Kick-off: home motion platform for flight and driving games

Our customers fly and drive at home and want to feel the vehicle move. We will build a seat platform with four powered motions: yaw, heave, roll and pitch. Yaw should feel like the tail stepping out, not like a spinning chair. We plan 400 a year at a middle price.

**Rider and motion**
- Riders up to 150 kg. A seat load of 1,500 N is the basis.
- Each motion used singly: at least 9° each way in yaw, roll and pitch, and 70 mm of heave in all.
- Through mid-travel: 80°/s in each rotation and 350 mm/s in heave.
- After a stop or a power cut the seat must come down by itself, no faster than 100 mm/s. A strapped-in rider must reach the stop control.

**Room and supply**
- At rest, within 900 × 1,600 mm of floor, seat and controls included. Home floors are rarely level.
- Seat mounting face no higher than 500 mm at mid-travel.
- Under 120 kg complete, for upstairs rooms.
- 230 V household socket, 1,000 W; USB to the computer.

**Bought equipment it must accept**
- Seat slides: four M8, 324 across × 283 along. Four-point harness: M8 anchors.
- Yoke: M6, 140 × 100. Pedals: M6, 180 × 170. Throttle: M6, 70 × 150. Stick: M4, 56 × 56.
- Hand forces: 200 N sideways on the stick, 200 mm above its base; 300 N forward on the yoke. Foot force: 500 N, forward and down, on the pedals.
- The yoke must adjust for reach and height.

We are a general metalwork and assembly firm. We and our suppliers can cast, mould, press, machine, cut, form, weld, print and coat, and can build electronics. Dry indoor use.

## Design

Axes: x to the rider's right, y forward, z up from the floor. The roll and pitch centre is at x = y = 0.

**1. What the rider asks of the drives**

I take the rider's 1,500 N as acting 80 mm behind the centre and 400 mm above it. Top frame, seat and controls add about 45 kg. Ten degrees of lean moves the rider's weight 400 × sin 10° = 69 mm sideways, so the drives must hold a top-heavy load as well as lift it.

**2. Three lifting rods and one yaw rod**

Six legs would give two motions nobody asked for. Four ballscrew cylinders would each need a screw, thrust bearing and guide, which is dear at this price. I use four equal gearmotors lying low in the base, each with a crank and a ball-ended rod.

- Rear rods: x ±230, y −224. Front rod: y 345.
- Ten degrees of roll needs 230 × sin 10° = 40 mm at a rear rod. A 40 mm crank would reach dead centre, so the rear cranks are 50 mm.
- Ten degrees of pitch needs 345 × sin 10° = 60 mm at the front, so that crank is 70 mm.
- Rubber pads stop each crank 1.5° beyond the controller's limits, well short of dead centre.

**3. Gas springs, to come down to 25 N m**

The rear rods carry 1,500 × 425/569 = 1,120 N of rider and about 270 N of frame. That is 35 N m per crank, against 25 rated. Two 700 N gas springs run from the base to the front seat bar. Compressed to mid-stroke they lift about 1,170 N, of which 520 N relieves the rear. The rest is (1,390 − 520)/2 × 0.050 = 22 N m, and about 25 part-way into a bank, which leaves nothing in hand. A 60 mm crank would already pass the rating when level.

The gearmotors are 24 V, 250 W, 50:1 and back-drivable. A self-locking worm would hold the rider up after a stop. Here relays short the motors, and the rear of the seat sinks against them under the rider's weight. The nose doesn't, so the springs can't stay: see section 10.

**4. Heave guided at the sides, since the yaw drive fills the middle**

A central column would meet the yaw motor and raise the seat. An arch of 60 × 30 × 2.5 tube straddles the drives instead. Each leg rides on a size 20 profile rail. The carriage is 77.5 mm long and travels 80, so a 184 mm rail leaves about 13 mm at each end. The guides take side force and twist; rods and gas springs take the lift.

On the arch sits a universal cross with 12 mm trunnions in needle cups. Its cheeks are 12 mm thick: a 10 mm cup, a 0.5 mm shim and a 1.5 mm lip.

**5. Yaw about a pin ahead of the rider**

A slewing ring under the seat would only spin the rider. A pin at y 400 moves the rider 480 × sin 10° = 83 mm sideways, which is the tail stepping out. Four 64 mm polyurethane rollers, with axles aimed at the pin, carry the weight on 4 mm steel tracks. The pin's head stops the frame from lifting. The yaw crank is 135 mm, and its rod is anchored to the floor frame 626 mm behind the pin.

**6. Frames sized by hands and feet**

- Spine, 60 × 30 × 2.5: at the upper tread the pedals' 350 N downward acts 395 mm ahead of the stand bar's bolts, and their 350 N forward 120 mm above the spine. 180 N m on about 2,600 mm³ net gives 69 MPa.
- Front seat bar, 25 × 25 × 3: 380 N at each slide, 132 mm outside the spine, gives 50 N m and 54 MPa across the bolt holes.
- Uprights, 40 × 15 × 2: 150 N each, 353 mm above the upper bolt, gives 47 MPa across the holes. On the rails, 15 × 30 × 2, the lever is 560 mm, which gives 78 MPa.
- Stick post, 25 × 25 × 2: 200 N at 298 mm gives 50 MPa.
- Front beam, solid 15 × 25: at peak torque and full swing the rod carries 55/(0.070 × cos 67°) = 2,010 N. At mid-span of 556 mm, with the ends free to turn, that gives about 180 MPa. A 20 × 20 × 2 tube would see twice that and yield. The load reverses where the front plate is welded on, so fatigue has to be worked out before release.

Holes at 30 mm pitch set the stand's reach and height. Crush sleeves support the principal bolts through tube.

**7. Power, leads and stopping**

One 24 V, 42 A supply feeds a board with four bridges. The controller caps each motor at 28 A and the total at the supply's 42 A, so four motors cannot peak together at speed. That takes about 1,100 W at the wall, so the total must be cut to 36 A, which isn't in the model yet. The electrics ride on the yaw frame, so no motor lead crosses a joint. The mains and USB cords loop beside the yaw pin and are tied to the yaw frame and to the floor frame. The stop button stands by the rider's left hand, and its lead has a loop at the universal joint.

**8. Making 400 a year without tooling**

Castings or pressings would need tools for many different shapes.

- Frames: S235 tube and bar, sawn, drilled, welded and powder-coated.
- Plates, trays and covers: laser-cut and folded where needed. Covers and control case are 1.5 mm DC01. Inside bend radius equals thickness.
- Posts: bright flat bar, milled for a true rail seat.
- Cheeks: laser-cut, then bored for the cups.
- Crank hubs: turned, welded into their arms, then reamed and broached, so that welding cannot distort the bore.
- Push rods: 13 mm C45, turned and threaded M10. Pin and spacers: free-cutting steel, zinc-plated.
- Friction joints at posts, carriages and cheeks: seats masked from the powder.
- Bought: gearmotors, angle sensors, rod ends, rails, gas springs, rollers, needle cups, cross, supply, feet, seat and controls.

**9. Assembly and service**

1. Bolt up the floor frame and fit its four levelling feet.
2. Fit rollers, gearmotors, cranks, rods and control unit to the yaw frame.
3. Lower it onto the tracks. Fit the yaw pin and the rod's anchor bolt from above.
4. Fit the hood, then the arch with its guides, then the side covers.
5. Fit the cross, spine, seat frame and stand bar, and bolt on the rear rods.
6. Fit the gas springs at full length with the nose lifted, then press the nose down and bolt on the front rod.
7. Run the travel, then tighten splice, posts and cheeks.
8. Add stand, trays, seat and controls.

For service, the control unit slides out to the left once that side cover is off and the unit's screws, plugs and cords are undone.

**10. Check against the brief**

- Travel: met singly, ±10° for 9° and 80 mm for 70. The axes share crank travel, so mixed commands are scaled down.
- Heave speed: the cranks allow 0.050 × 8.4 rad/s = 420 mm/s at mid-travel. Not shown yet, since the motors must also bring their own armatures up to speed, and within 36 A: torque and current have to be worked out, then tested with the heaviest rider.
- Roll and pitch speed: the cranks give 97°/s or more at mid-travel. Torque and current are open here too. To be tested with the heaviest rider.
- Yaw speed: missed. The crank allows about 105°/s, but 55 N m over 0.8 rad is 44 J. The frame with the heaviest rider has roughly 62 kg m², and the motor's armature adds about 20 through its gears, so that reaches about 60°/s by mid-travel. Lighter riders get more. 80°/s takes ½ × 82 × 1.4² = 80 J, so the yaw gearmotor must give at least 80/0.8 = 100 N m at its peak, and more to turn its own heavier armature; its price, its current and its room beside the control unit have to be worked out.
- Lowering without power: missed. The gas springs lift 1,170 N ahead of the centre, so the nose rises while the rear sinks, and the middle of the seat frame hardly comes down. Under the heaviest rider the rear is estimated to sink at 60 mm/s; to be tested. There is no brake. The seat settles nose-up, and once empty it rises onto its upper pads. The gas springs must go, and the three lifting gearmotors must be rated above the (1,940 − 1,390) × 0.070 = 38.5 N m that the front crank then holds when level, and more part-way nose-down, and must brake harder when shorted, as the front rod would otherwise sink at about 60 × 38.5/22 × 70/50 = 150 mm/s. A lift at 350 mm/s then takes 1,940 × 0.35 = 680 W, or about 1,000 W with a third lost in motors and gears, so capacitors must carry its peak; the front beam, the crank bearings, the mass, the price, the room beside arch and control unit, the sinking speed at each rod and the draw on the 1,000 W have to be worked out again. Neither this change nor the stronger yaw gearmotor is in the model that follows, and it can't be released until both are.
- Stop control: met, by the left hand: the button is beside the hip, 325 mm off the centre line.
- Floor space: met with the yaw centred and the seat set as drawn, about 795 × 1,430 mm when level, and up to about 1,590 mm long when the seat has settled nose-up. At full yaw the throttle tray reaches about 500 mm from the centre line, and the pedal tray's corner adds some 20 mm of length, so a stop there misses the 1,600 mm. The pedal tray must be shortened, and the seat's rearmost setting worked out.
- Uneven floor: met for about 4 mm, by the levelling feet: 2 mm in, to the bar's upper wall, and 2 mm out. The buyer must say whether floors are worse, which would need longer feet.
- Seat height: met, 437 mm of 500. Mass: met, 105 kg of 120.
- USB: met. Mains power: missed at 42 A. The cut to 36 A × 24 V = 864 W from the supply would be 864/0.9 = 960 W at the wall with a tenth lost in it, a loss that the supply's data sheet must confirm.
- Seat, stick, yoke and pedal loads: met in the sections worked above, under 90 MPa of S235's 235 even with the stand a hole higher or the seat leant 10°. Welds and stiffness are to be tested.
- Mounting patterns and stand adjustment: met, drilled to the brief's pitches and in 30 mm steps. Price: not costed, and due before release.

Weak spots still open:
- The cranks overhang their gearboxes. At peak torque and full swing the front rod carries 2,010 N, which puts 2,010 × 97/42 = 4.6 kN on the outer bearing, near its static rating. It needs a larger bearing or an outboard support.
- At full yaw up to 12 mm of a rear roller's 32 mm tread overhangs its track, which must be widened.
- The cheek bolts pull about 19 kN each at 30 N m. A sleeve alone would see 380 MPa and yield unless the tube walls share that load, so it must grow to 14 mm outside, for 210 MPa. This needs a tightening test.

design.py (build123d, millimetres) builds the pieces and their assembly, and ends with product, the parts list, where each made piece names the folder of its shop programs. Part 1 of 5:

FILE: design.py
"""Four-axis motion platform: yaw, heave, roll and pitch by four crank drives. x is the rider's right, y is forward."""

import collections
import functools
import math
from typing import NamedTuple

from build123d import *


UP, DOWN, LEFT, RIGHT, FORE, AFT = (0, 0, 1), (0, 0, -1), (-1, 0, 0), (1, 0, 0), (0, 1, 0), (0, -1, 0)
SIDES = (1, -1)  # right, left
LOW = (Align.CENTER, Align.CENTER, Align.MIN)
HIGH = (Align.CENTER, Align.CENTER, Align.MAX)


class Section(NamedTuple):
    """Stock as it is sawn: w across, h high."""
    kind: str
    w: float
    h: float
    wall: float = 0
    r: float = 0


TUBE_60_30, TUBE_40_20, TUBE_20_40 = Section("box", 60, 30, 2.5, 4), Section("box", 40, 20, 2, 4), Section("box", 20, 40, 2, 3)
TUBE_25, SEAT_TUBE, TUBE_20 = Section("box", 25, 25, 2, 4), Section("box", 25, 25, 3, 4), Section("box", 20, 20, 2, 3)
TUBE_15_30, TUBE_15_20, TUBE_40_15 = Section("box", 15, 30, 2, 3), Section("box", 15, 20, 2, 3), Section("box", 40, 15, 2, 3)
ANGLE_30_25, ANGLE_25 = Section("angle", 30, 25, 3), Section("angle", 25, 25, 3)
SQUARE_20, FLAT_15_25, FLAT_20_15, FLAT_15_5 = Section("rect", 20, 20), Section("rect", 15, 25), Section("rect", 20, 15), Section("rect", 15, 5)
PLUG_HEAD, PLUG_DEEP = 3, 12
M4_FREE, M5_FREE, M6_FREE, M8_FREE, M10_FREE = 4.5, 5.5, 6.6, 8.5, 10.5
PAIR = 20  # bolts go in pairs, this far to each side
FORK_PLAY = 0.5  # between cheeks that slip over a mate, before coating; their bolts draw them in
WASHER = {4: (4.3, 9, 0.8), 8: (8.4, 16, 1.6), 10: (10.5, 20, 2)}  # ISO 7089
CRUSH_TUBE, CRUSH_PLAY = {8: (9, 12), 10: (11, 14)}, 0.2  # bore and outside of the sleeve that keeps a bolt from crushing a tube
FLUSH_NUT_HOLE, FLUSH_NUT_SINK, FLUSH_NUT_THREAD = 7, 8, (-6.4, -11.9)  # M5 rivet nut with a reduced head

# Axes
YAW_Y, JOINT_Z = 400, 352  # the yaw pin; the middle of the universal joint, at x = y = 0
YAW_RANGE, ROLL_RANGE, PITCH_RANGE, HEAVE_RANGE = 10, 10, 10, 40  # each way
ROD_REAR_X, ROD_REAR_Y, ROD_FRONT_Y = 230, -224, 345

# Floor frame
FLOOR_Z, REAR_BAR_Y, REAR_BAR_L, FRONT_BAR_L = 31, -298, 782, 700
FLOOR_TOP, FLOOR_UNDER = FLOOR_Z + TUBE_40_20.h / 2, FLOOR_Z - TUBE_40_20.h / 2
LONG_BAR_X, FLANGE_L, FLANGE_T = 171, 62, 4
LONG_BAR_FROM, LONG_BAR_TO = REAR_BAR_Y + TUBE_40_20.w / 2 + FLANGE_T, YAW_Y - TUBE_40_20.w / 2 - FLANGE_T
REAR_FOOT_X, FRONT_FOOT_X, FOOT_D, FOOT_H, FOOT_STUD, RIVET_NUT_HOLE, RIVET_NUT_HEAD = 366, 326, 30, 12, 25, 11, 1.5
TRACK_T, TRACK_R = 4, 8
REAR_TRACK, FRONT_TRACK = ((80, 396), (-345, -250)), ((204, 294), (338, 460))  # x and y, from and to
ANCHOR_Y = -226  # the yaw rod's bolt in the right long bar

# Yaw frame
FRAME_IN, FRAME_OUT = 278, 293
FRAME_X = (FRAME_IN + FRAME_OUT) / 2
SILL_Z, SILL_FROM, RAIL_Z, LEG_REAR_Y, LEG_FRONT_Y = 80, -336, 216, -302, 330
SILL_TOP, SILL_UNDER = SILL_Z + TUBE_15_30.h / 2, SILL_Z - TUBE_15_30.h / 2
FRAME_TOP, FRAME_RAIL_UNDER = RAIL_Z + TUBE_15_20.h / 2, RAIL_Z - TUBE_15_20.h / 2
DRIVE_BAR_Y, DRIVE_BAR_Z, CASE_BAR_Y, CASE_BAR_Z, TIE_Y = -110, 85, (40, 312), 75, 73
COVER_SCREWS = [(-153, 85), (254, 85), (51, RAIL_Z), (95, RAIL_Z)]  # y and z
POST_SCREW_Z = (110, RAIL_Z)
CLEAT_BOLT_Y, CLEAT_T = (-324, -282), 5
ROLLER_D, ROLLER_W, SLEEVE_D, SLEEVE_L = 64, 36, 12, 44
ROLLER_Z = FLOOR_TOP + TRACK_T + ROLLER_D / 2
FORK_T, FORK_W, FORK_HIGH, FORK_LOW = 4, 40, 39, 14
FORK_HALF = (SLEEVE_L + FORK_PLAY) / 2 + FORK_T
REAR_ROLLER_X, REAR_ROLLER_Y, FRONT_ROLLER_X = 240, -306, FRAME_IN - FORK_HALF
ROLLER_BAR_Z, PIVOT_BAR_Z = ROLLER_Z + FORK_HIGH + TUBE_20.h / 2, 98
PIN_D, PIN_PLAY, PIN_BORE, PIN_HEAD_D, PIN_HEAD, PIN_FLOAT = 16, 0.05, 10.2, 24, 5, 2
PIN_SEAT_Z = FLOOR_TOP + WASHER[10][2]
PIN_L = PIVOT_BAR_Z + TUBE_40_20.h / 2 + PIN_FLOAT - PIN_SEAT_Z
HOUSING_D, HOUSING_L, BUSH_D, BUSH_L, BUSH_FLANGE, BUSH_T, BUSH_PRESS = 30, 42, 18, 17, 24, 1, 0.04
HOUSING_Z = PIVOT_BAR_Z - TUBE_40_20.h / 2 - HOUSING_L
LEAD_IN, RELIEF_D, RELIEF_L = 0.5, 7.8, 3  # chamfer on turned ends; undercut behind an M10 thread

# Covers
COVER_T, COVER_GAP = 1.5, 0.3
HOOD_Z, HOOD_UNDER = FRAME_TOP + COVER_T, SILL_UNDER
HOOD_REAR, HOOD_TOP_REAR, HOOD_TOP_FRONT, HOOD_FRONT = -353, -226, 371, 428
REAR_SLOPE, FRONT_SLOPE = 44, 65
REAR_KNEE_Z = HOOD_Z - (HOOD_TOP_REAR - HOOD_REAR) * math.tan(math.radians(REAR_SLOPE))
FRONT_KNEE_Z = HOOD_Z - (HOOD_FRONT - HOOD_TOP_FRONT) * math.tan(math.radians(FRONT_SLOPE))
REAR_SLANT, FRONT_SLANT = math.hypot(HOOD_TOP_REAR - HOOD_REAR, HOOD_Z - REAR_KNEE_Z), math.hypot(HOOD_FRONT - HOOD_TOP_FRONT, HOOD_Z - FRONT_KNEE_Z)
SILL_TO = HOOD_FRONT - COVER_T - CLEAT_T
HOOD_SCREW_Y, TIE_SCREW_X = (-206, -60, 77), 125
SKIRT_SCREW_Z, REAR_SLOPE_SCREW, FRONT_SLOPE_SCREW = 81, 32, 70  # the last two along the slope, from the knee
ARCH_WINDOW_X, ARCH_WINDOW_W = 130, 84
REAR_SLOT_W, REAR_SLOT_FROM, REAR_SLOT_TO, FRONT_SLOT_W, FRONT_SLOT_L = 42, -253, -174, 34, 68
GRIP_X, GRIP_Y, GRIP_L, GRIP_W = 120, 348, 90, 28
GRIP_CUP = (98, 36, 26)  # closes each grip against the front crank
LUG_WINDOW, ROLLER_NOTCH_W, ROLLER_NOTCH_Z, LEG_NOTCH_FROM, AXLE_HOLE = (46, 28), 44, 98, 53, 16
POST_SCREW_HOLE, LUG_SLIT, HOOD_LAP = 15, 32, (240, 24)  # so that each cover comes off by itself
PANEL_WINDOW = ((76, 184), (104, 166))  # in the left cover, y and z

# Drives: the output along z from the middle of the gearbox, the motor along x, the crank along -x
BOX_HALF, BOX_W, BOX_HIGH, BOX_OFFSET, PILOT_D, PILOT_L, BOX_PCD, BOX_TAP = 28, 80, 57, 25, 45, 3, 65, 11
MOTOR_D, MOTOR_FROM, MOTOR_TO, MOTOR_CAP, RATIO = 80, 55, 195, 14, 50
SHAFT_D, SHAFT_END, SHAFT_TAP, STUB_D, STUB_END = 18, 64, 16, 6, -42
KEY_W, KEY_L, KEY_SUNK, KEYWAY_TO = 6, 22, 3.5, 11.8  # DIN 6885 A 6 x 6
HUB_D, HUB_NECK, HUB_PLAY, HUB_FROM, ARM_FROM, ARM_T, ARM_BOSS_R, ARM_ROOT_R, ARM_TIP_R = 34, 28, 0.2, 40, 55, 10, 22, 20, 14
ARM_TO = ARM_FROM + ARM_T
HUB_WASHER = (M6_FREE, 24, 3)
REAR_CRANK, FRONT_CRANK, YAW_CRANK, LIFT_Z, YAW_DRIVE_Y = 50, 70, 135, 135, -70
REAR_SWING, FRONT_SWING, YAW_SWING, OVERRUN = (-56, 52), (-56, 67), (-54, 46), 1.5  # the controller's limits; the ears touch their pads this much further
STOP_BLOCK_X, STOP_BLOCK_L, PAD_AT, PAD_D, PAD_H, PAD_STUD = 34, 36, 26, 20, 10, 8
EAR_FROM, EAR_L, EAR_TIP, EAR_ROOT = 16, 45, 8, 14
PLATE_T, FRONT_PLATE_T, PLATE_HALF, PLATE_FOOT, PILOT_PLAY, PLATE_TIE_Y = 5, 8, 42, 70, 0.4, -250
BRIDGE_T, BRIDGE_POST, SENSOR_D, SENSOR_L, SENSOR_BUSH, COUPLER_D, COUPLER_L = 2, 35, 22, 18, 10, 15, 22
BRIDGE_Z, COUPLER_Z, COUPLER_SCREWS, GRUB_L = -BOX_HALF - BRIDGE_POST, STUB_END - 1 - COUPLER_L / 2, (4, 18), 4
BOX_HOLES = [(BOX_PCD / 2 * math.cos(math.radians(a)), BOX_PCD / 2 * math.sin(math.radians(a))) for a in (45, 135, 225, 315)]


class Eye(NamedTuple):
    """Female rod end, ISO 12240-4 series K."""
    d: float
    ball_w: float
    eye_w: float
    head: float
    ball: float
    reach: float
    tapped: float
    neck: float
    af: float
    hexagon: float


EYE_10, EYE_8 = Eye(10, 14, 10.5, 26, 19.05, 43, 20, 15, 17, 6.5), Eye(8, 12, 9, 22, 15.88, 36, 16, 12.5, 14, 5)
SPACER_L, SPACER_10_D, SPACER_8_D = 4, 13, 11
BALL_OUT = SPACER_L + EYE_10.ball_w / 2  # from a face to the middle of the ball that is bolted to it
DRIVE_OUT = ARM_TO + BALL_OUT
ROD_L, SHANK_D, SHANK_END, ROD_STUD = JOINT_Z - LIFT_Z, 13, 52, 25
YAW_ROD_Z, YAW_OUT = FLOOR_TOP + EYE_10.ball_w / 2, DRIVE_OUT + SPACER_L  # the level rod lies low, so that its anchor passes under the sill
REAR_DRIVE = (ROD_REAR_X - DRIVE_OUT, ROD_REAR_Y + REAR_CRANK, LIFT_Z)
FRONT_DRIVE = (FRONT_CRANK, ROD_FRONT_Y - DRIVE_OUT, LIFT_Z)
YAW_DRIVE = (LONG_BAR_X - math.sqrt(ROD_L ** 2 - (YAW_DRIVE_Y - YAW_CRANK - ANCHOR_Y) ** 2), YAW_DRIVE_Y, YAW_ROD_Z + YAW_OUT)

# Heave guides and arch
POST_W, POST_DEEP, POST_WEB, POST_LIP, POST_TOP = 64, 18, 9, 5, 303
POST_L = POST_TOP - SILL_TOP
GUIDE_W, GUIDE_H, GUIDE_L, GUIDE_SINK, GUIDE_HOLES = 20, 17.5, 184, 8.5, (10, 70, 130)  # size 20 profile rail; holes from its top
BLOCK_W, BLOCK_L, BLOCK_H, BLOCK_GAP, BLOCK_HOLES, BLOCK_TAP, BLOCK_Z = 44, 77.5, 30, 4.6, (32, 36), 6, 212
GUIDE_X = FRAME_IN - POST_WEB
ARCH_Z, ARCH_KNEE_X, ARCH_SLOPE, ARCH_GAP, ARCH_FOOT_Z, DRIVER_HOLE = 307, 125, 30, 1, 170, 10
ARCH_LEG_X = GUIDE_X - BLOCK_H - TUBE_60_30.h / 2
ARCH_KNEE_Z = ARCH_Z - (ARCH_LEG_X - ARCH_KNEE_X) * math.tan(math.radians(ARCH_SLOPE))
SPLICE_L, SPLICE_T, SPLICE_BOLTS = 128, 4, (52, 13)
SHELF_L, SHELF_W, SHELF_T, BUFFER_D, BUFFER_H = 72, 36, 10, 30, 30  # met 2 mm below the heave range, and 10 mm before the arch would meet the hood

# Universal joint and gas springs
CHEEK_T, CHEEK_W, CHEEK_R, CHEEK_FOOT = 12, 88, 20, 15  # thick enough to back the whole cup
CHEEK_REACH = JOINT_Z - ARCH_Z
CHEEK_OUT = TUBE_60_30.w / 2 + CHEEK_T
CUP_D, CUP_L, CUP_FLOOR, TRUNNION_D, CUP_PRESS = 16, 10, 1, 12, 0.04  # BK1210; a drawn cup is oversize until it is pressed in
CUP_LIP, LIP_D, CUP_SHIM = 1.5, 13, (10, 16, 0.5)  # the lip takes the cross's thrust; the shim is chosen to leave no end play
CUP_OUT = CHEEK_OUT - CUP_LIP - CUP_SHIM[2]
GAS_Y, GAS_TOP_X, GAS_LOW_X, GAS_LOW_Z = 93, 49, 226, 237
GAS_D, GAS_ROD_D, GAS_FROM, GAS_TO, GAS_STROKE = 22, 10, 42, 171, 100  # the cranks use 84 of the stroke
LUG_W, LUG_T = 28, 5

# Top frame
SPINE_Z = JOINT_Z + CHEEK_REACH
SPINE_TOP, SPINE_UNDER = SPINE_Z + TUBE_60_30.h / 2, SPINE_Z - TUBE_60_30.h / 2
SPINE_FROM, SPINE_KNEE_Y, SPINE_DROP, SPINE_TO = -241, 390, 118, 622
NOSE_Y, NOSE_Z = SPINE_KNEE_Y + SPINE_DROP, SPINE_Z - SPINE_DROP
SEAT_BAR_HALF, SEAT_FRONT_Y, SLIDE_X, HARNESS_X = 222, 59, 162, 98
SEAT_BAR_Z, SEAT_TOP = SPINE_TOP + SEAT_TUBE.h / 2, SPINE_TOP + SEAT_TUBE.h
SEAT_SIDE_FROM, SEAT_SIDE_TO = ROD_REAR_Y - SEAT_TUBE.w / 2, SEAT_FRONT_Y + SEAT_TUBE.w / 2
GAS_L = math.hypot(GAS_LOW_X - GAS_TOP_X, SEAT_BAR_Z - GAS_LOW_Z)
GAS_SPACER_L = GAS_Y - EYE_8.ball_w / 2 - SEAT_SIDE_TO + SEAT_TUBE.w - SEAT_TUBE.wall  # it reaches through the seat bar to the far wall
TAB_W, TAB_T, TAB_UP, TAB_DOWN, PILLAR = 26, 6, 32, 14, (M8_FREE, 16, TUBE_60_30.h)
ROD_BAR_HALF, ROD_BAR_Z = ROD_REAR_X - BALL_OUT - TAB_T, SPINE_UNDER - SQUARE_20.h / 2
STAND_IN, STAND_FROM, ROW_PITCH = 232, -140, 30
SIDE_ROW = [(SEAT_SIDE_FROM + SEAT_SIDE_TO) / 2 + ROW_PITCH * (k - 4.5) for k in range(10)]  # upright holes, by which the stand is set for reach
STAND_BOLT_Y = (SIDE_ROW[4], SIDE_ROW[9])
STAND_X = STAND_IN + TUBE_15_30.w / 2
STAND_BAR_Y, STAND_BAR_Z = ROD_FRONT_Y + BALL_OUT + TUBE_20_40.w / 2, SPINE_UNDER - TUBE_20_40.h / 2
STAND_ROW = [STAND_BAR_Y + ROW_PITCH * k for k in range(-6, 3)]
UPRIGHT_Y, UPRIGHT_FROM, UPRIGHT_KNEE_Z, UPRIGHT_SLOPE = 478, 350, 793, 30
UPRIGHT_ROW = [394 + ROW_PITCH * k for k in range(14)]
UPRIGHT_BOLT_Z = (UPRIGHT_ROW[1], UPRIGHT_ROW[7])
STAND_TO, STRAP_TO, BRACE_RUN = UPRIGHT_Y - TUBE_40_15.w / 2 - FLAT_15_5.h, 617, 160
SHEET_T = 3  # deck, trays and ribs
DECK_Y, DECK_Z, DECK_TILT, DECK_HALF, DECK_L, DECK_LIP, DECK_BOLT, DECK_BOLT_DOWN, DECK_EAR = 482, 883, -4, 110, 166, 30, 38, 17, (106, 26)
YOKE_HOLES, DECK_SPARE = (140, 100), (20, -55)
TRAY_Y, TRAY_Z, TRAY_TILT, TRAY_W, TRAY_L, TRAY_HEEL_R, RIB_DEEP = 536, 305, 11, 360, 355, 60, 22
TRAY_BOLT_Y, TRAY_SETTINGS, RIB_EAR_R = (526, 594), (13, 0, -21), 13  # the second bolt sets the tray's slope
RIB_X = (TUBE_60_30.w + FORK_PLAY) / 2
PEDAL_HOLES, PEDAL_AT, TRAY_SPARE = (180, 170), 215, [(x, 335) for x in (-160, -140, -120, 120, 140, 160)]
STICK_Y, STICK_Z, STICK_POST_X, STICK_POST_FROM, STICK_TRAY, STICK_LIP, STICK_HOLES = 262, 514, -45, 301, (112, 90), 18, (56, 56)
STICK_FOOT_W, STICK_FOOT_T, STICK_TRAY_X, TRAY_ARM_L = 40, 4, -8, 60
THROTTLE_AT, THROTTLE_POST_X, THROTTLE_HOLES = (-325, sum(STAND_BOLT_Y) / 2, 514), -275, (70, 150)
THROTTLE_TRAY_W, THROTTLE_TRAY_Y = 140, (-232, 95)  # from the throttle; its tail carries the stop button
THROTTLE_FOOT_W, THROTTLE_FOOT_T = 66, 5

# Crush sleeves: the bolt, and the length from the face that is opened for it to the far wall
SLEEVES = {"Cover sleeve": (8, TUBE_15_30.w - TUBE_15_30.wall), "Post sleeve": (8, TUBE_15_20.w - TUBE_15_20.wall + COVER_T),
           "Seat bar sleeve": (8, SEAT_TUBE.h - SEAT_TUBE.wall), "Spine sleeve": (8, TUBE_60_30.h - TUBE_60_30.wall),
           "Floor sleeve": (8, TUBE_40_20.w - TUBE_40_20.wall), "Cheek sleeve": (8, TUBE_60_30.w - TUBE_60_30.wall),
           "Pivot sleeve": (10, TUBE_40_20.h - TUBE_40_20.wall)}

# Control unit, which slides out sideways behind the left cover
VOLTS, SUPPLY_AMPS, PEAK_AMPS = 24, 42, 28
CASE_T, CASE_X, CASE_Y, CASE_TOP, CASE_EAR, CASE_LIFT = 1.5, (-268, -66), (56, 296), 188, 23, 13
CASE_Z = CASE_BAR_Z + TUBE_20.h / 2
CASE_FLOOR, CASE_SCREW_X = CASE_Z + CASE_T, (-250, -88)
SUPPLY_SIZE, SUPPLY_AT, SUPPLY_HOLES = (105, 218, 63), (-144, 184), (60, 150)
BOARD_SIZE, BOARD_AT, BOARD_HOLE, STANDOFF_L, STANDOFF_TAP = (140, 200, 1.6), (-139, 192), 4.3, 70, 10
BOARD_Z = CASE_FLOOR + STANDOFF_L
BOARD_POSTS = [(x, y) for y in (-93, 15, 89) for x in (-64, 54)]
PANEL_Z, INLET_Y, USB_Y, USB_RISE, EARTH_AT, LID_EARTH_AT = 135, 100, 160, 10, (68, 125), (-240, 72)
INLET_CUT, PANEL_HOLE = (27.5, 47.5), 22.3
ROW_Y = [-32 + 37 * k for k in range(4)]  # on the board: one bridge for each drive
MOTOR_PLUG, SENSOR_PLUG, STOP_PLUG = -9, 9, -59  # at the board's right edge; the first two from their row
SOCKET_PEG = (3, 5.4)  # Micro-Fit 3.0: the hole for its peg, and how far from the edge
POWER_PLUG, BRAKE_PLUG, FAN_PLUG, NANO_AT = -41.6, (-33, -58), (-24, -80), (0, -75)
PLUG_RISE, MOTOR_CUT, SIGNAL_CUT = 4, (17, 11), (12, 14)  # the plugs go in from outside, through the right wall
MOTOR_LEAD, SENSOR_LEAD, STOP_LEAD, MAINS_CORD, USB_CORD = 7, 3.5, 5, 7, 4
CLIP_X, CLIP_D, CLIP_W, CLIP_T, CLIP_BEND, CLIP_HOLE, CLIP_SCREW, CLIP_END = 15, 18, 12, 1.4, 1, 5.3, 17, 23  # P-clip under the frame tie
CLIP_AXIS, CLIP_LEGS = CLIP_D / 2 + CLIP_T, 2 * CLIP_T + 0.2
TIE_W, TIE_T, TIE_HEAD = 4.8, 1.3, (7.9, 8, 5.6)
FAN_AT, FAN_SIDE, FAN_T, FAN_HOLES = (-233, 250), 60, 15, 50
RESISTOR_AT, RESISTOR_SIZE, RESISTOR_BODY, RESISTOR_FOOT, RESISTOR_HOLES, RESISTOR_LUG = (-237, 235), (47.5, 65, 26), 27, 3.5, (37, 35), 11

# Stop button, by the rider's left hand
STOP_Y, STOP_BOX, STOP_BOX_H, STOP_SEAM, STOP_WALL, STOP_HOLES, STOP_ENTRY_Z = -193, 68, 53, 31, 2.5, (54, 40), 16.5
GLAND_D, GLAND_HOLE, GLAND_BORE, GLAND_IN, GLAND_OUT = 20, 20.2, 13.8, 9, 27  # M20 x 1.5


# ---------------------------------------------------------------- Stock shapes


def stand(at, way=UP, x=None):
    """A place whose z points along way."""
    return Location(Plane(origin=at, z_dir=way, x_dir=x or (RIGHT if abs(way[0]) < 0.5 else FORE)))


def lay(at, along, up=UP):
    """A place whose x points along a bar."""
    return Location(Plane(origin=at, x_dir=along, z_dir=up))


def slope(angle, run, rise=UP):
    return tuple(Vector(run) * math.cos(math.radians(angle)) + Vector(rise) * math.sin(math.radians(angle)))


def grid(pitch, centre=(0, 0)):
    return [(centre[0] + a * pitch[0] / 2, centre[1] + b * pitch[1] / 2) for a in SIDES for b in SIDES]


class Bore(NamedTuple):
    """A drilled hole; a tapped one has its thread's major diameter."""
    at: tuple
    along: tuple
    d: float
    depth: float
    tapped: bool = False
    sink: float = 0


class Bar(NamedTuple):
    """A sawn length along x from 0. start and end lean its cuts toward +x at the top."""
    section: Section
    length: float
    start: float = 0
    end: float = 0
    bores: list = []


def drilled(section, face, d, xs, across=(0,), one_wall=False, sink=0):
    """Holes in the face of a tube that looks that way."""
    size = section.h if face[2] else section.w
    return [Bore((x, a, face[2] * size / 2) if face[2] else (x, face[1] * size / 2, a), tuple(-v for v in face), d,
                 section.wall + 1 if one_wall else size, sink=sink) for x in xs for a in across]


def for_sleeves(section, face, xs, across=(0,), bolt=8):
    """Through holes, opened in that face for a crush sleeve."""
    bore, outside = CRUSH_TUBE[bolt]
    return [*drilled(section, face, bore, xs, across), *drilled(section, face, outside + CRUSH_PLAY, xs, across, one_wall=True)]


def for_flush_nuts(section, face, xs):
    return drilled(section, face, FLUSH_NUT_HOLE, xs, one_wall=True, sink=FLUSH_NUT_SINK)


def sawn(bar):
    s = bar.section
    with BuildPart() as piece:
        with BuildSketch(Plane.YZ.offset(-s.h)):
            if s.kind == "box":
                RectangleRounded(s.w, s.h, s.r)
                RectangleRounded(s.w - 2 * s.wall, s.h - 2 * s.wall, s.r - s.wall, mode=Mode.SUBTRACT)
            elif s.kind == "angle":
                Polygon((0, 0), (s.w, 0), (s.w, s.wall), (s.wall, s.wall), (s.wall, s.h), (0, s.h), align=None)
            else:
                Rectangle(s.w, s.h)
        extrude(amount=bar.length + 2 * s.h)
        split(bisect_by=Plane((0, 0, 0), z_dir=slope(-bar.start, RIGHT)), keep=Keep.TOP)
        split(bisect_by=Plane((bar.length, 0, 0), z_dir=slope(-bar.end, RIGHT)), keep=Keep.BOTTOM)
        if bar.bores:
            add(drills(bar.bores), mode=Mode.SUBTRACT)
    return piece.part


def drills(bores):
    def start(b):
        return Plane(Vector(b.at) - Vector(b.along) * 0.5, z_dir=b.along)

    return [*[Solid.make_cylinder(b.d / 2, b.depth + 1, start(b)) for b in bores],
            *[Solid.make_cone(b.sink / 2 + 0.5, b.sink / 2 - 1, 1.5, start(b)) for b in bores if b.sink]]


class Fold(NamedTuple):
    """The middle of a bend in the flat, from a to b; the flange lies to its left. A positive angle folds up."""
    a: tuple
    b: tuple
    angle: float


class Blank(NamedTuple):
    """Laser-cut sheet. The face that stays flat lies on z = 0; every bend has one thickness as its inside radius."""
    flat: Sketch
    t: float
    folds: list = []
    bores: list = []
    base: tuple = (0, 0)


K_FACTOR = 0.38


def allowance(angle, t):
    return math.radians(abs(angle)) * t * (1 + K_FACTOR)


def deduction(angle, t):
    """From the outer corner of a bend back to its line in the flat."""
    return 2 * t * math.tan(math.radians(abs(angle)) / 2) - allowance(angle, t) / 2


def across_x(y, half, angle):
    way = 1 if y > 0 else -1
    return Fold((-way * half, y), (way * half, y), angle)


def across_y(x, half, angle, middle=0):
    way = 1 if x > 0 else -1
    return Fold((x, middle + way * half), (x, middle - way * half), angle)


def folded(blank):
    """The blank, bent. Folds are listed from the base outward."""
    t, bends = blank.t, []
    for fold in blank.folds:
        a, b, wide = Vector(fold.a), Vector(fold.b), allowance(fold.angle, t)
        frame = Plane(a, x_dir=b - a, z_dir=UP)
        frame = Plane(a - frame.y_dir * wide / 2, x_dir=b - a, z_dir=UP)
        zone = frame * Face(Wire.make_polygon([(0, 0), ((b - a).length, 0), ((b - a).length, wide), (0, wide)]))
        axis = Location((0, 0, 2 * t if fold.angle > 0 else -t))
        move = frame.location * axis * Rot(fold.angle, 0, 0) * axis.inverse() * Pos(0, -wide) * frame.location.inverse()
        bends.append((fold, frame, zone, axis, move))

    def carried(face):
        place = Location()
        for fold, frame, zone, axis, move in bends:
            spot = frame.to_local_coords(face.center())
            if spot.Y > allowance(fold.angle, t) and 0 < spot.X < math.dist(fold.a, fold.b):
                place *= move
        return place

    flat = blank.flat.face()
    parts = [carried(face) * Solid.extrude(face, (0, 0, t)) for face in (flat.cut(*[b[2] for b in bends]) if bends else flat).faces()]
    for fold, frame, zone, axis, move in bends:
        for face in (flat & zone).faces():
            box = frame.to_local_coords(face).bounding_box()
            edge = Face(Wire.make_polygon([(box.min.X, 0, 0), (box.max.X, 0, 0), (box.max.X, 0, t), (box.min.X, 0, t)]))
            parts.append(carried(face) * (frame * Solid.revolve(edge, abs(fold.angle), Axis(axis.position, (fold.angle, 0, 0)))))
    with BuildPart() as piece:
        add(parts)
        if blank.bores:
            add(drills(blank.bores), mode=Mode.SUBTRACT)
    return piece.part


def holes(d, spots):
    """Cutters for round holes in a sketch."""
    return [Face(Wire.make_circle(d / 2, Plane((*spot, 0)))) for spot in spots]


def turned(profile):
    """Revolves (radius, z) about z."""
    with BuildPart() as piece:
        with BuildSketch(Plane.XZ):
            Polygon(*profile, align=None)
        revolve(axis=Axis.Z)
    return piece.part


def ring(bore, outside, length):
    return turned([(bore / 2, 0), (outside / 2, 0), (outside / 2, length), (bore / 2, length)])


def crush_sleeve(name):
    bolt, length = SLEEVES[name]
    return ring(*CRUSH_TUBE[bolt], length)


def make_cover_sleeve():
    return crush_sleeve("Cover sleeve")


def make_post_sleeve():
    return crush_sleeve("Post sleeve")


def make_seat_bar_sleeve():
    return crush_sleeve("Seat bar sleeve")


def make_spine_sleeve():
    return crush_sleeve("Spine sleeve")


def make_floor_sleeve():
    return crush_sleeve("Floor sleeve")


def make_cheek_sleeve():
    return crush_sleeve("Cheek sleeve")


def make_pivot_sleeve():
    return crush_sleeve("Pivot sleeve")


# ---------------------------------------------------------------- Standard parts

SOCKET_HEAD = {3: (5.5, 2.5), 4: (7, 3), 5: (8.5, 4), 6: (10, 5), 8: (13, 6), 10: (16, 8)}  # ISO 4762: head, key
BUTTON_HEAD = {4: (7.6, 2.2, 2.5), 5: (9.5, 2.75, 3), 8: (14, 4.4, 5), 10: (17.5, 5.5, 6)}  # ISO 7380: head, height, key
LOCK_NUT = {4: (7, 3.2, 5), 8: (13, 6.8, 9.2), 10: (16, 8.4, 11.4)}  # ISO 10511: flats, hexagon, height
FULL_LOCK_NUT = {8: (13, 6.8, 9.5)}  # ISO 7040
THIN_NUT = {8: (13, 4), 10: (16, 5)}  # ISO 4035
WELD_NUT, COARSE = {8: (14, 6.5), 10: (17, 8)}, {8: 1.25, 10: 1.5}  # DIN 929: flats, height; pitch


@functools.cache
def make_screw(d, length, button=False):
    if button:
        head, high, key = BUTTON_HEAD[d]
        crown = [(head / 2, 0.15 * high), (0.45 * head, 0.4 * high), (0.34 * head, 0.78 * high), (0.22 * head, high)]
    else:
        (head, key), high = SOCKET_HEAD[d], d
        crown = [(head / 2, 0.9 * high), (0.45 * head, high)]
    with BuildPart() as screw:
        add(turned([(0, -length), (d / 2 - 0.4, -length), (d / 2, 0.4 - length), (d / 2, 0), (head / 2, 0), *crown, (0, high)]))
        with BuildSketch(Plane.XY.offset(high)):
            RegularPolygon(key / 2, 6, major_radius=False)
        extrude(amount=-0.55 * high, mode=Mode.SUBTRACT)
    return screw.part


@functools.cache
def make_nut(d, flats, hexagon, high=0):
    with BuildPart() as nut:
        with BuildSketch():
            RegularPolygon(flats / 2, 6, major_radius=False)
        extrude(amount=hexagon)
        edge = 0.1 * d
        add(turned([(0, 0), (flats / 2, 0), (0.58 * flats, edge), (0.58 * flats, hexagon - edge), (flats / 2, hexagon), (0, hexagon)]), mode=Mode.INTERSECT)
        if high:
            with Locations((0, 0, hexagon)):
                Cone(0.47 * flats, 0.4 * flats, high - hexagon, align=LOW)
        Hole(d / 2)
    return nut.part


def make_set_screw():
    return turned([(0, -GRUB_L), (1, -GRUB_L), (1.5, 0.5 - GRUB_L), (1.5, 0), (0.8, 0), (0.8, -2), (0, -2)])


@functools.cache
def make_washer(d):
    return ring(*WASHER[d])


@functools.cache
def make_plug(s):
    with BuildPart() as plug:
        with BuildSketch():
            RectangleRounded(s.w, s.h, s.r)
        extrude(amount=PLUG_HEAD)
        chamfer(plug.faces().sort_by(Axis.Z)[-1].edges(), 0.8)
        with BuildSketch():
            RectangleRounded(s.w - 2 * s.wall, s.h - 2 * s.wall, s.r - s.wall)
            Rectangle(s.w - 2 * s.wall - 4, s.h - 2 * s.wall - 4, mode=Mode.SUBTRACT)
        extrude(amount=-PLUG_DEEP * (1 if s.w < 50 else 0.6))
    return plug.part


def make_rivet_nut():
    return turned([(4.5, RIVET_NUT_HEAD), (8, RIVET_NUT_HEAD), (8, 0), (5.45, 0), (5.45, -16.5), (4, -16.5), (4, -8.5), (4.5, -8.5)])


def make_flush_rivet_nut():
    r, (start, end) = FLUSH_NUT_HOLE / 2 - 0.05, FLUSH_NUT_THREAD
    return turned([(2.9, 0), (r + 0.5, 0), (r, -0.5), (r, end), (2.5, end), (2.5, start), (2.9, start)])


def make_foot():
    return turned([(0, 0), (FOOT_D / 2, 0), (FOOT_D / 2, 2.5), (8, FOOT_H), (4, FOOT_H), (4, FOOT_H + FOOT_STUD), (0, FOOT_H + FOOT_STUD)])


@functools.cache
def make_rod_end(eye):
    """The bore runs along y, the shank down z."""
    with BuildPart() as body:
        Cylinder(eye.head / 2, eye.eye_w, rotation=(90, 0, 0))
        fillet(body.edges().filter_by(GeomType.CIRCLE), eye.eye_w * 0.15)
        with Locations((0, 0, -eye.reach)):
            Cylinder(eye.neck / 2, eye.reach - eye.head / 2 - 2, align=LOW)
        with Locations((0, 0, -eye.head / 2 - 2)):
            Cone(eye.neck / 2, eye.eye_w / 2 - 1, 4.5, align=LOW)
        with BuildSketch(Plane.XY.offset(-eye.reach)):
            RegularPolygon(eye.af / 2, 6, major_radius=False)
        extrude(amount=eye.hexagon)
        with Locations((0, 0, -eye.reach)):
            Cylinder(eye.d / 2, eye.tapped, align=LOW, mode=Mode.SUBTRACT)
        Sphere(eye.ball / 2 + 0.04, rotation=(90, 0, 0), mode=Mode.SUBTRACT)
    return body.part


@functools.cache
def make_rod_ball(eye):
    with BuildPart() as ball:
        Sphere(eye.ball / 2, rotation=(90, 0, 0))
        Box(eye.head, eye.ball_w, eye.head, mode=Mode.INTERSECT)
        Cylinder(eye.d / 2, eye.ball_w, rotation=(90, 0, 0), mode=Mode.SUBTRACT)
    return ball.part


# ---------------------------------------------------------------- Floor frame


def floor_bar(length, foot_x, outside, more=()):
    bolts = [length / 2 + side * LONG_BAR_X + way * PAIR for side in SIDES for way in SIDES]
    return Bar(TUBE_40_20, length, bores=[*for_sleeves(TUBE_40_20, outside, bolts), *more,
                                          *drilled(TUBE_40_20, DOWN, RIVET_NUT_HOLE, [length / 2 + side * foot_x for side in SIDES], one_wall=True)])


REAR_BAR = floor_bar(REAR_BAR_L, REAR_FOOT_X, AFT)
FRONT_BAR = floor_bar(FRONT_BAR_L, FRONT_FOOT_X, FORE, for_sleeves(TUBE_40_20, UP, [FRONT_BAR_L / 2], bolt=10))
LONG_BAR = Bar(TUBE_20, LONG_BAR_TO - LONG_BAR_FROM, bores=for_sleeves(TUBE_20, UP, [ANCHOR_Y - LONG_BAR_FROM], bolt=10))


def make_rear_bar():
    return sawn(REAR_BAR)


def make_front_bar():
    return sawn(FRONT_BAR)


def make_long_bar():
    return sawn(LONG_BAR)


def bar_flange_blank():
    with BuildSketch() as flat:
        RectangleRounded(FLANGE_L, TUBE_20.h, 2)
        add(holes(M8_FREE, [(side * PAIR, 0) for side in SIDES]), mode=Mode.SUBTRACT)
    return Blank(flat.sketch, FLANGE_T)


def make_bar_flange():
    return folded(bar_flange_blank())


def track_blank(span):
    with BuildSketch() as flat:
        RectangleRounded(span[0][1] - span[0][0], span[1][1] - span[1][0], TRACK_R)
    return Blank(flat.sketch, TRACK_T)


def make_rear_track():
    return folded(track_blank(REAR_TRACK))


def make_front_track():
    return folded(track_blank(FRONT_TRACK))


def make_yaw_pin():
    """A bolt clamps it to the front bar; its head keeps the yaw frame from lifting."""
    r, bore, head = (PIN_D - PIN_PLAY) / 2, PIN_BORE / 2, PIN_HEAD_D / 2
    return turned([(bore, 0), (r - LEAD_IN, 0), (r, LEAD_IN), (r, PIN_L), (head, PIN_L), (head, PIN_L + PIN_HEAD), (bore, PIN_L + PIN_HEAD)])


# ---------------------------------------------------------------- Yaw frame


def sill(outside):
    return Bar(TUBE_15_30, SILL_TO - SILL_FROM, bores=[
        *drilled(TUBE_15_30, UP, M8_FREE, [y - SILL_FROM for y in CLEAT_BOLT_Y]),
        *[b for y, z in [*COVER_SCREWS[:2], (YAW_Y, ROLLER_Z)] for b in for_sleeves(TUBE_15_30, outside, [y - SILL_FROM], [z - SILL_Z])]])


def frame_rail(outside):
    return Bar(TUBE_15_20, LEG_FRONT_Y - LEG_REAR_Y, -45, 45, [
        *for_sleeves(TUBE_15_20, outside, [y - LEG_REAR_Y for y in (0, *[y for y, z in COVER_SCREWS[2:]])]),
        *drilled(TUBE_15_20, UP, M8_FREE, [side * PAIR - LEG_REAR_Y for side in SIDES]),
        *for_flush_nuts(TUBE_15_20, UP, [y - LEG_REAR_Y for y in HOOD_SCREW_Y])])


RIGHT_SILL, LEFT_SILL, RIGHT_FRAME_RAIL, LEFT_FRAME_RAIL = sill(AFT), sill(FORE), frame_rail(AFT), frame_rail(FORE)
FRAME_LEG = Bar(TUBE_15_20, RAIL_Z - SILL_TOP, 0, 45)
FRAME_STILE = Bar(TUBE_15_20, FRAME_RAIL_UNDER - SILL_TOP, bores=for_sleeves(TUBE_15_20, AFT, [POST_SCREW_Z[0] - SILL_TOP]))
CROSS_TUBE = Bar(TUBE_20, 2 * FRAME_IN)
CASE_BAR = Bar(TUBE_20, 2 * FRAME_IN, bores=for_flush_nuts(TUBE_20, UP, [FRAME_IN + x for x in CASE_SCREW_X]))
FRAME_TIE = Bar(TUBE_20, 2 * FRAME_IN, bores=[*for_flush_nuts(TUBE_20, UP, [FRAME_IN + side * TIE_SCREW_X for side in SIDES]),
                                              *for_flush_nuts(TUBE_20, DOWN, [FRAME_IN + CLIP_X + CLIP_SCREW])])
PLATE_TIE = Bar(TUBE_20, 2 * (REAR_DRIVE[0] + BOX_HALF))  # keeps the overhung cranks from twisting the rear plates
FRONT_BEAM_Y = FRONT_DRIVE[1] + BOX_HALF + FRONT_PLATE_T + FLAT_15_25.w / 2
FRONT_BEAM = Bar(FLAT_15_25, 2 * FRAME_IN, bores=[  # solid, as the front rod's reversing load bends it at mid-span
    Bore((FRAME_IN + x, CASE_BAR_Y[1] - FRONT_BEAM_Y, FLAT_15_25.h / 2), DOWN, 5, FLAT_15_25.h, True) for x in CASE_SCREW_X])
CRANK_STOP = Bar(FLAT_20_15, STOP_BLOCK_L, bores=[Bore((PAD_AT, FLAT_20_15.w / 2, 0), AFT, 6, FLAT_20_15.w, True)])
PIVOT_BAR_HALF = FRONT_ROLLER_X - FORK_HALF
PIVOT_BAR = Bar(TUBE_40_20, 2 * PIVOT_BAR_HALF, bores=drilled(TUBE_40_20, UP, PIN_D + 1, [PIVOT_BAR_HALF]))


def make_right_sill():
    return sawn(RIGHT_SILL)


def make_left_sill():
    return sawn(LEFT_SILL)


def make_right_frame_rail():
    return sawn(RIGHT_FRAME_RAIL)


def make_left_frame_rail():
    return sawn(LEFT_FRAME_RAIL)


def make_frame_leg():
    return sawn(FRAME_LEG)


def make_frame_stile():
    return sawn(FRAME_STILE)


def make_cross_tube():
    return sawn(CROSS_TUBE)


def make_case_bar():
    return sawn(CASE_BAR)


def make_front_beam():
    return sawn(FRONT_BEAM)


def make_frame_tie():
    return sawn(FRAME_TIE)


def make_plate_tie():
    return sawn(PLATE_TIE)


def make_crank_stop():
    return sawn(CRANK_STOP)


def make_pivot_bar():
    return sawn(PIVOT_BAR)


def make_pivot_housing():
    r, bore = HOUSING_D / 2, BUSH_D / 2
    return turned([(bore + LEAD_IN, 0), (r - LEAD_IN, 0), (r, LEAD_IN), (r, HOUSING_L), (bore, HOUSING_L), (bore, LEAD_IN)])


def make_pivot_bush():
    r, end = (BUSH_D + BUSH_PRESS) / 2, BUSH_L - BUSH_T
    return turned([(PIN_D / 2, -BUSH_T), (BUSH_FLANGE / 2, -BUSH_T), (BUSH_FLANGE / 2, 0), (r, 0), (r, end - 0.8), (r - 0.3, end), (PIN_D / 2, end)])


def fork_blank():
    line = FORK_HALF - deduction(90, FORK_T)
    axle = line + FORK_HIGH - deduction(90, FORK_T)
    with BuildSketch() as flat:
        RectangleRounded(2 * (axle + FORK_LOW), FORK_W, 8)
        add(holes(M8_FREE, [(side * axle, 0) for side in SIDES]), mode=Mode.SUBTRACT)
    return Blank(flat.sketch, FORK_T, [across_y(side * line, FORK_W / 2, -90) for side in SIDES])


def make_fork():
    return folded(fork_blank())


def make_roller():
    r, w, bore = ROLLER_D / 2, ROLLER_W / 2, SLEEVE_D / 2 + 0.03
    half = [(bore, w), (11, w), (11, w - 3), (r - 8, w - 3), (r - 8, w), (r - 2, w), (r, w - 2)]
    return turned([*[(x, -z) for x, z in half], *half[::-1]])


def make_roller_sleeve():
    half = [(4.05, SLEEVE_L / 2), (8, SLEEVE_L / 2), (8, ROLLER_W / 2 + 0.1), (SLEEVE_D / 2, ROLLER_W / 2 + 0.1)]
    return turned([*[(x, -z) for x, z in half], *half[::-1]])


def gearbox_holes():
    return holes(PILOT_D + PILOT_PLAY, [(0, 0)]) + holes(M6_FREE, BOX_HOLES)


def plate_blank(t, foot):
    with BuildSketch() as flat:
        with Locations((0, (PLATE_HALF - foot) / 2)):
            RectangleRounded(2 * PLATE_HALF, PLATE_HALF + foot, 5)
        add(gearbox_holes(), mode=Mode.SUBTRACT)
    return Blank(flat.sketch, t, base=(0, BOX_PCD / 2))


def drive_plate_blank():
    return plate_blank(PLATE_T, PLATE_FOOT)


def front_plate_blank():
    return plate_blank(FRONT_PLATE_T, LIFT_Z - CASE_Z + FLAT_15_25.h)


def make_drive_plate():
    return folded(drive_plate_blank())


def make_front_plate():
    return folded(front_plate_blank())


def rear_plate_blank():
    """Bridges from the roller bar to the drive bar."""
    tail, tail_z = LEG_REAR_Y + TUBE_20.w / 2 - REAR_DRIVE[1], ROLLER_BAR_Z - LIFT_Z
    toe, sole = DRIVE_BAR_Y + TUBE_20.w / 2 - REAR_DRIVE[1], DRIVE_BAR_Z + TUBE_20.h / 2 - LIFT_Z
    with BuildSketch() as flat:
        Polygon((tail, tail_z - 7), (-PLATE_HALF, sole), (toe, sole), (toe, sole + 15), (PLATE_HALF, sole + 30), (PLATE_HALF, PLATE_HALF),
                (-PLATE_HALF, PLATE_HALF), (tail, tail_z + 7), align=None)
        fillet(flat.vertices().filter_by(lambda v: v.Y > sole + 1 and v.X > tail + 1), 5)
        add(gearbox_holes(), mode=Mode.SUBTRACT)
    return Blank(flat.sketch, PLATE_T, base=(0, BOX_PCD / 2))


def make_rear_plate():
    return folded(rear_plate_blank())


def shelf_blank():
    """Carries a post and the buffer under the arch's leg."""
    with BuildSketch() as flat:
        Rectangle(SHELF_L, SHELF_W, align=(Align.MAX, Align.CENTER))
        fillet(flat.vertices().group_by(Axis.X)[0], 8)
    return Blank(flat.sketch, SHELF_T, bores=[Bore((ARCH_LEG_X - FRAME_IN, 0, SHELF_T), DOWN, 8, SHELF_T, True)], base=(-10, 0))


def make_shelf():
    return folded(shelf_blank())


def gas_lug_blank():
    with BuildSketch() as flat:
        Circle(LUG_W / 2)
        Rectangle(LUG_W, LUG_W / 2, align=(Align.CENTER, Align.MAX))
        with Locations((0, FRAME_TOP - GAS_LOW_Z)):
            Rectangle(2 * LUG_W, LUG_W, align=(Align.CENTER, Align.MAX), mode=Mode.SUBTRACT)
        Circle(M8_FREE / 2, mode=Mode.SUBTRACT)
    return Blank(flat.sketch, LUG_T, base=(0, 9))


def make_gas_lug():
    return folded(gas_lug_blank())


def rubber_stop(d, high, stud_d, stud):
    return turned([(0, -stud), (stud_d / 2, -stud), (stud_d / 2, 0), (d / 2, 0), (d / 2, high - 2), (d / 2 - 2, high), (0, high)])


def make_buffer():
    return rubber_stop(BUFFER_D, BUFFER_H, 8, 10)


def make_crank_pad():
    return rubber_stop(PAD_D, PAD_H, 6, PAD_STUD)


# ---------------------------------------------------------------- Covers


def cleat_bores(knee, slant, screw):
    """The hood's two screws in a cleat whose skirt lies along y from its lower screw, with its outside on z = 0."""
    knee -= SKIRT_SCREW_Z
    return [Bore((0, 0, 0), UP, 5, CLEAT_T, True),
            Bore(tuple(Vector(0, knee, 0) + Vector(slope(90 - slant, FORE)) * screw), slope(180 - slant, FORE), 5, CLEAT_T, True)]


def under_hood(slant):
    """How far the hood's inner corner lies short of its outer one, at a knee."""
    return COVER_T * math.tan(math.radians(90 - slant) / 2)


def cleat_blank(knee, slant, screw, foot):
    knee, screw = knee - under_hood(slant), screw - under_hood(slant)
    line = knee - SKIRT_SCREW_Z - deduction(90 - slant, CLEAT_T)
    low, folds, bores = SILL_UNDER + 1 - SKIRT_SCREW_Z, [across_x(line, TUBE_15_30.w / 2, 90 - slant)], []
    if foot:
        sole = SILL_UNDER - CLEAT_T - SKIRT_SCREW_Z
        bores = [Bore((0, sole, y - HOOD_REAR - COVER_T), FORE, M8_FREE, CLEAT_T) for y in CLEAT_BOLT_Y]
        low, folds = sole + 2 * deduction(90, CLEAT_T) - bores[-1].at[2] - 12, [*folds, across_x(sole + deduction(90, CLEAT_T), TUBE_15_30.w / 2, 90)]
    high = line - deduction(90 - slant, CLEAT_T) + screw + 9
    with BuildSketch() as flat:
        with Locations((0, (low + high) / 2)):
            RectangleRounded(TUBE_15_30.w, high - low, 2)
    return Blank(flat.sketch, CLEAT_T, folds, cleat_bores(knee, slant, screw) + bores)


def rear_cleat_blank():
    return cleat_blank(REAR_KNEE_Z, REAR_SLOPE, REAR_SLOPE_SCREW, True)


def front_cleat_blank():
    return cleat_blank(FRONT_KNEE_Z, FRONT_SLOPE, FRONT_SLOPE_SCREW, False)


def make_rear_cleat():
    return folded(rear_cleat_blank())


def make_front_cleat():
    return folded(front_cleat_blank())

def hood_blank(way, top, angle, slant, knee_z, screw):
    """The front (1) or rear (-1) half, from under the arch over the slope to the skirt; on the top, its y is the product's."""
    half, first, second = FRAME_OUT - COVER_GAP, deduction(angle, COVER_T), deduction(90 - angle, COVER_T)
    knee = top + way * (slant - 2 * first)
    skirt = knee - way * 2 * second
    seam, hem = way * COVER_GAP, skirt + way * (knee_z - HOOD_UNDER)
    screws = [(FRAME_X, y) for y in (*HOOD_SCREW_Y, knee - way * screw, skirt + way * (knee_z - SKIRT_SCREW_Z))] + [(TIE_SCREW_X, TIE_Y)]
    with BuildSketch() as flat:
        with Locations((0, (seam + hem) / 2)):
            Rectangle(2 * half, abs(hem - seam))
        with BuildSketch(mode=Mode.SUBTRACT):
            for side in SIDES:
                with Locations((side * (ARCH_WINDOW_X + FRAME_IN + 0.5) / 2, 0)):
                    SlotOverall(FRAME_IN + 0.5 - ARCH_WINDOW_X, ARCH_WINDOW_W)
                with Locations((side * (FRAME_IN + 0.5 - ARCH_WINDOW_W / 4), 0)):
                    Rectangle(ARCH_WINDOW_W / 2, ARCH_WINDOW_W)
                if way > 0:
                    with Locations((side * GRIP_X, GRIP_Y)):
                        SlotOverall(GRIP_L, GRIP_W)
                    with Locations((side * GAS_LOW_X, GAS_Y - 5)):
                        RectangleRounded(*LUG_WINDOW, 4)
                        Rectangle(LUG_SLIT, GAS_Y - 5, align=(Align.CENTER, Align.MAX))
                    with Locations((side * FRONT_ROLLER_X, hem)):
                        RectangleRounded(ROLLER_NOTCH_W, 2 * (ROLLER_NOTCH_Z - HOOD_UNDER), 2)
                else:
                    with Locations((side * ROD_REAR_X, (REAR_SLOT_FROM + REAR_SLOT_TO) / 2)):
                        SlotOverall(REAR_SLOT_TO - REAR_SLOT_FROM, REAR_SLOT_W, rotation=90)
                    notch = (knee + LEG_NOTCH_FROM, top + 6)
                    with Locations((side * FRAME_OUT, sum(notch) / 2)):
                        RectangleRounded(2 * (TUBE_15_20.w + 1), notch[1] - notch[0], 1)
            if way > 0:
                with Locations(((FRONT_SLOT_L - FRONT_SLOT_W) / 2, ROD_FRONT_Y)):
                    SlotOverall(FRONT_SLOT_L, FRONT_SLOT_W)
        add(holes(M5_FREE, [(side * x, y) for side in SIDES for x, y in screws if way * y > 0]), mode=Mode.SUBTRACT)
        add(holes(M8_FREE, [(side * FRAME_X, way * PAIR) for side in SIDES]), mode=Mode.SUBTRACT)
    return Blank(flat.sketch, COVER_T, [across_x(top - way * first, half, -angle), across_x(knee - way * second, half, angle - 90)], base=(0, top / 2))


def rear_hood_blank():
    return hood_blank(-1, HOOD_TOP_REAR, REAR_SLOPE, REAR_SLANT, REAR_KNEE_Z, REAR_SLOPE_SCREW)


def front_hood_blank():
    return hood_blank(1, HOOD_TOP_FRONT, FRONT_SLOPE, FRONT_SLANT, FRONT_KNEE_Z, FRONT_SLOPE_SCREW)


def hood_lap_blank():
    """Carries the rear half's edge at the seam."""
    with BuildSketch() as flat:
        RectangleRounded(*HOOD_LAP, 4)
    return Blank(flat.sketch, COVER_T)


def grip_cup_blank():
    long, wide, deep = GRIP_CUP
    back = deduction(90, COVER_T)
    x, y = long / 2 - back, wide / 2 - back
    ends, sides = (v / 2 - 2 * COVER_T - 0.5 for v in (wide, long))
    with BuildSketch() as flat:
        Rectangle(2 * (x - back + deep), 2 * ends)
        Rectangle(2 * sides, 2 * (y - back + deep))
    return Blank(flat.sketch, COVER_T, [across_y(side * x, ends, 90) for side in SIDES] + [across_x(side * y, sides, 90) for side in SIDES])


def make_grip_cup():
    return folded(grip_cup_blank())


def make_rear_hood():
    return folded(rear_hood_blank())


def make_front_hood():
    return folded(front_hood_blank())


def make_hood_lap():
    return folded(hood_lap_blank())


def side_cover_blank(window):
    with BuildSketch() as flat:
        Polygon((HOOD_REAR, HOOD_UNDER), (HOOD_FRONT, HOOD_UNDER), (HOOD_FRONT, FRONT_KNEE_Z), (HOOD_TOP_FRONT, HOOD_Z), (HOOD_TOP_REAR, HOOD_Z),
                (HOOD_REAR, REAR_KNEE_Z), align=None)
        fillet(flat.vertices(), 2 * COVER_T)
        add([*holes(M8_FREE, COVER_SCREWS), *holes(POST_SCREW_HOLE, [(0, z) for z in POST_SCREW_Z]), *holes(AXLE_HOLE, [(YAW_Y, ROLLER_Z)])], mode=Mode.SUBTRACT)
        if window:
            (y0, y1), (z0, z1) = PANEL_WINDOW
            with Locations(((y0 + y1) / 2, (z0 + z1) / 2)):
                RectangleRounded(y1 - y0, z1 - z0, 8, mode=Mode.SUBTRACT)
    return Blank(flat.sketch, COVER_T, base=(0, 160))


def make_right_cover():
    return folded(side_cover_blank(False))


def make_left_cover():
    return folded(side_cover_blank(True))


# ---------------------------------------------------------------- Drives


def make_gearbox():
    """Die-cast size 30 case; the output shaft goes in from either side."""
    with BuildPart() as box:
        with Locations((0, (BOX_HIGH - BOX_W / 2) / 2)):
            Box(BOX_W, BOX_HIGH + BOX_W / 2, 2 * BOX_HALF)
        fillet(box.edges().filter_by(Axis.Z), 6)
        with Locations(*[(0, BOX_HIGH, z) for z in range(-20, 21, 8)]):  # cooling fins
            Box(BOX_W - 16, 12, 4, mode=Mode.SUBTRACT)
        with Locations((0, -BOX_W / 2), (-BOX_W / 2, 0)):
            Box(6, 6, 2 * BOX_HALF - 16, mode=Mode.SUBTRACT)
        Cylinder(PILOT_D / 2, 2 * (BOX_HALF + PILOT_L))
        with Locations(stand((0, BOX_OFFSET, 0), RIGHT)):
            add(turned([(0, 30), (24, 30), (24, MOTOR_FROM - 10), (MOTOR_D / 2, MOTOR_FROM - 10), (MOTOR_D / 2, MOTOR_FROM), (0, MOTOR_FROM)]))
            add(turned([(0, 8), (8, 8), (8, MOTOR_FROM - 8), (6.05, MOTOR_FROM - 8), (6.05, MOTOR_FROM), (0, MOTOR_FROM)]), mode=Mode.SUBTRACT)
        seat = [(10.1, BOX_HALF + PILOT_L), (10.1, BOX_HALF - 1), (21, BOX_HALF - 1), (21, 15), (36, 15)]
        add(turned([(0, -seat[0][1]), *[(r, -z) for r, z in seat], *seat[::-1], (0, seat[0][1])]), mode=Mode.SUBTRACT)
        with Locations(*[(x, y, side * (BOX_HALF - BOX_TAP / 2)) for x, y in BOX_HOLES for side in SIDES]):
            Cylinder(3, BOX_TAP, mode=Mode.SUBTRACT)
    return box.part


def make_output_bearing():
    """6004, sealed."""
    return turned([(10.02, 0), (13.5, 0), (13.5, 1), (18, 1), (18, 0), (21, 0), (21, 12), (18, 12), (18, 11), (13.5, 11), (13.5, 12), (10.02, 12)])


def make_output_shaft():
    """With its hypoid wheel, whose teeth aren't drawn."""
    with BuildPart() as shaft:
        add(turned([(0, STUB_END), (STUB_D / 2, STUB_END), (STUB_D / 2, -BOX_HALF - PILOT_L), (10, -BOX_HALF - PILOT_L), (10, -14.95), (13, -14.95), (13, -14),
                    (35, -14), (35, -7), (22, -7), (22, -9), (13, -9), (13, 14.95), (10, 14.95), (10, HUB_FROM), (SHAFT_D / 2, HUB_FROM),
                    (SHAFT_D / 2, SHAFT_END - LEAD_IN), (SHAFT_D / 2 - LEAD_IN, SHAFT_END), (3, SHAFT_END), (3, SHAFT_END - SHAFT_TAP), (0, SHAFT_END - SHAFT_TAP)]))
        with BuildSketch(Plane.YZ.offset(SHAFT_D / 2 - KEY_SUNK)):
            with Locations((0, (HUB_FROM + SHAFT_END) / 2)):
                SlotOverall(KEY_L, KEY_W, rotation=90)
        extrude(amount=KEY_W, mode=Mode.SUBTRACT)
    return shaft.part


def make_key():
    with BuildPart() as key:
        with BuildSketch():
            SlotOverall(KEY_L, KEY_W)
        extrude(amount=KEY_W)
    return key.part


def make_motor():
    """Steel can with its magnets and brush cap, along z."""
    r, end = MOTOR_D / 2, MOTOR_TO - MOTOR_CAP
    with BuildPart() as motor:
        add(turned([(r - 3, MOTOR_FROM), (r, MOTOR_FROM), (r, end - 1), (r - 1, end - 1), (r - 1, end), (r, end), (r, MOTOR_TO - 2), (r - 2, MOTOR_TO), (0, MOTOR_TO),
                    (0, MOTOR_TO - 4), (6.05, MOTOR_TO - 4), (6.05, end), (r - 3, end), (r - 3, end - 30), (r - 11, end - 30), (r - 11, MOTOR_FROM + 16), (r - 3, MOTOR_FROM + 16)]))
    return motor.part


def make_armature():
    """With its commutator and its hypoid pinion."""
    end = MOTOR_TO - MOTOR_CAP
    return turned([(0, 12), (4.5, 12), (6, 28), (6, MOTOR_FROM + 6), (22, MOTOR_FROM + 6), (28.3, MOTOR_FROM + 18), (28.3, end - 32), (22, end - 22), (13, end - 22),
                   (13, end - 0.1), (6, end - 0.1), (6, MOTOR_TO - 5), (0, MOTOR_TO - 5)])


def make_crank_hub():
    r, neck, bore, long = HUB_D / 2, (HUB_NECK - HUB_PLAY / 2) / 2, SHAFT_D / 2, ARM_TO - HUB_FROM
    with BuildPart() as hub:
        add(turned([(bore + LEAD_IN, 0), (r - LEAD_IN, 0), (r, LEAD_IN), (r, ARM_FROM - HUB_FROM), (neck, ARM_FROM - HUB_FROM), (neck, long - LEAD_IN),
                    (neck - LEAD_IN, long), (bore, long), (bore, LEAD_IN)]))
        Box(KEYWAY_TO, KEY_W, long, align=(Align.MIN, Align.CENTER, Align.MIN), mode=Mode.SUBTRACT)
    return hub.part
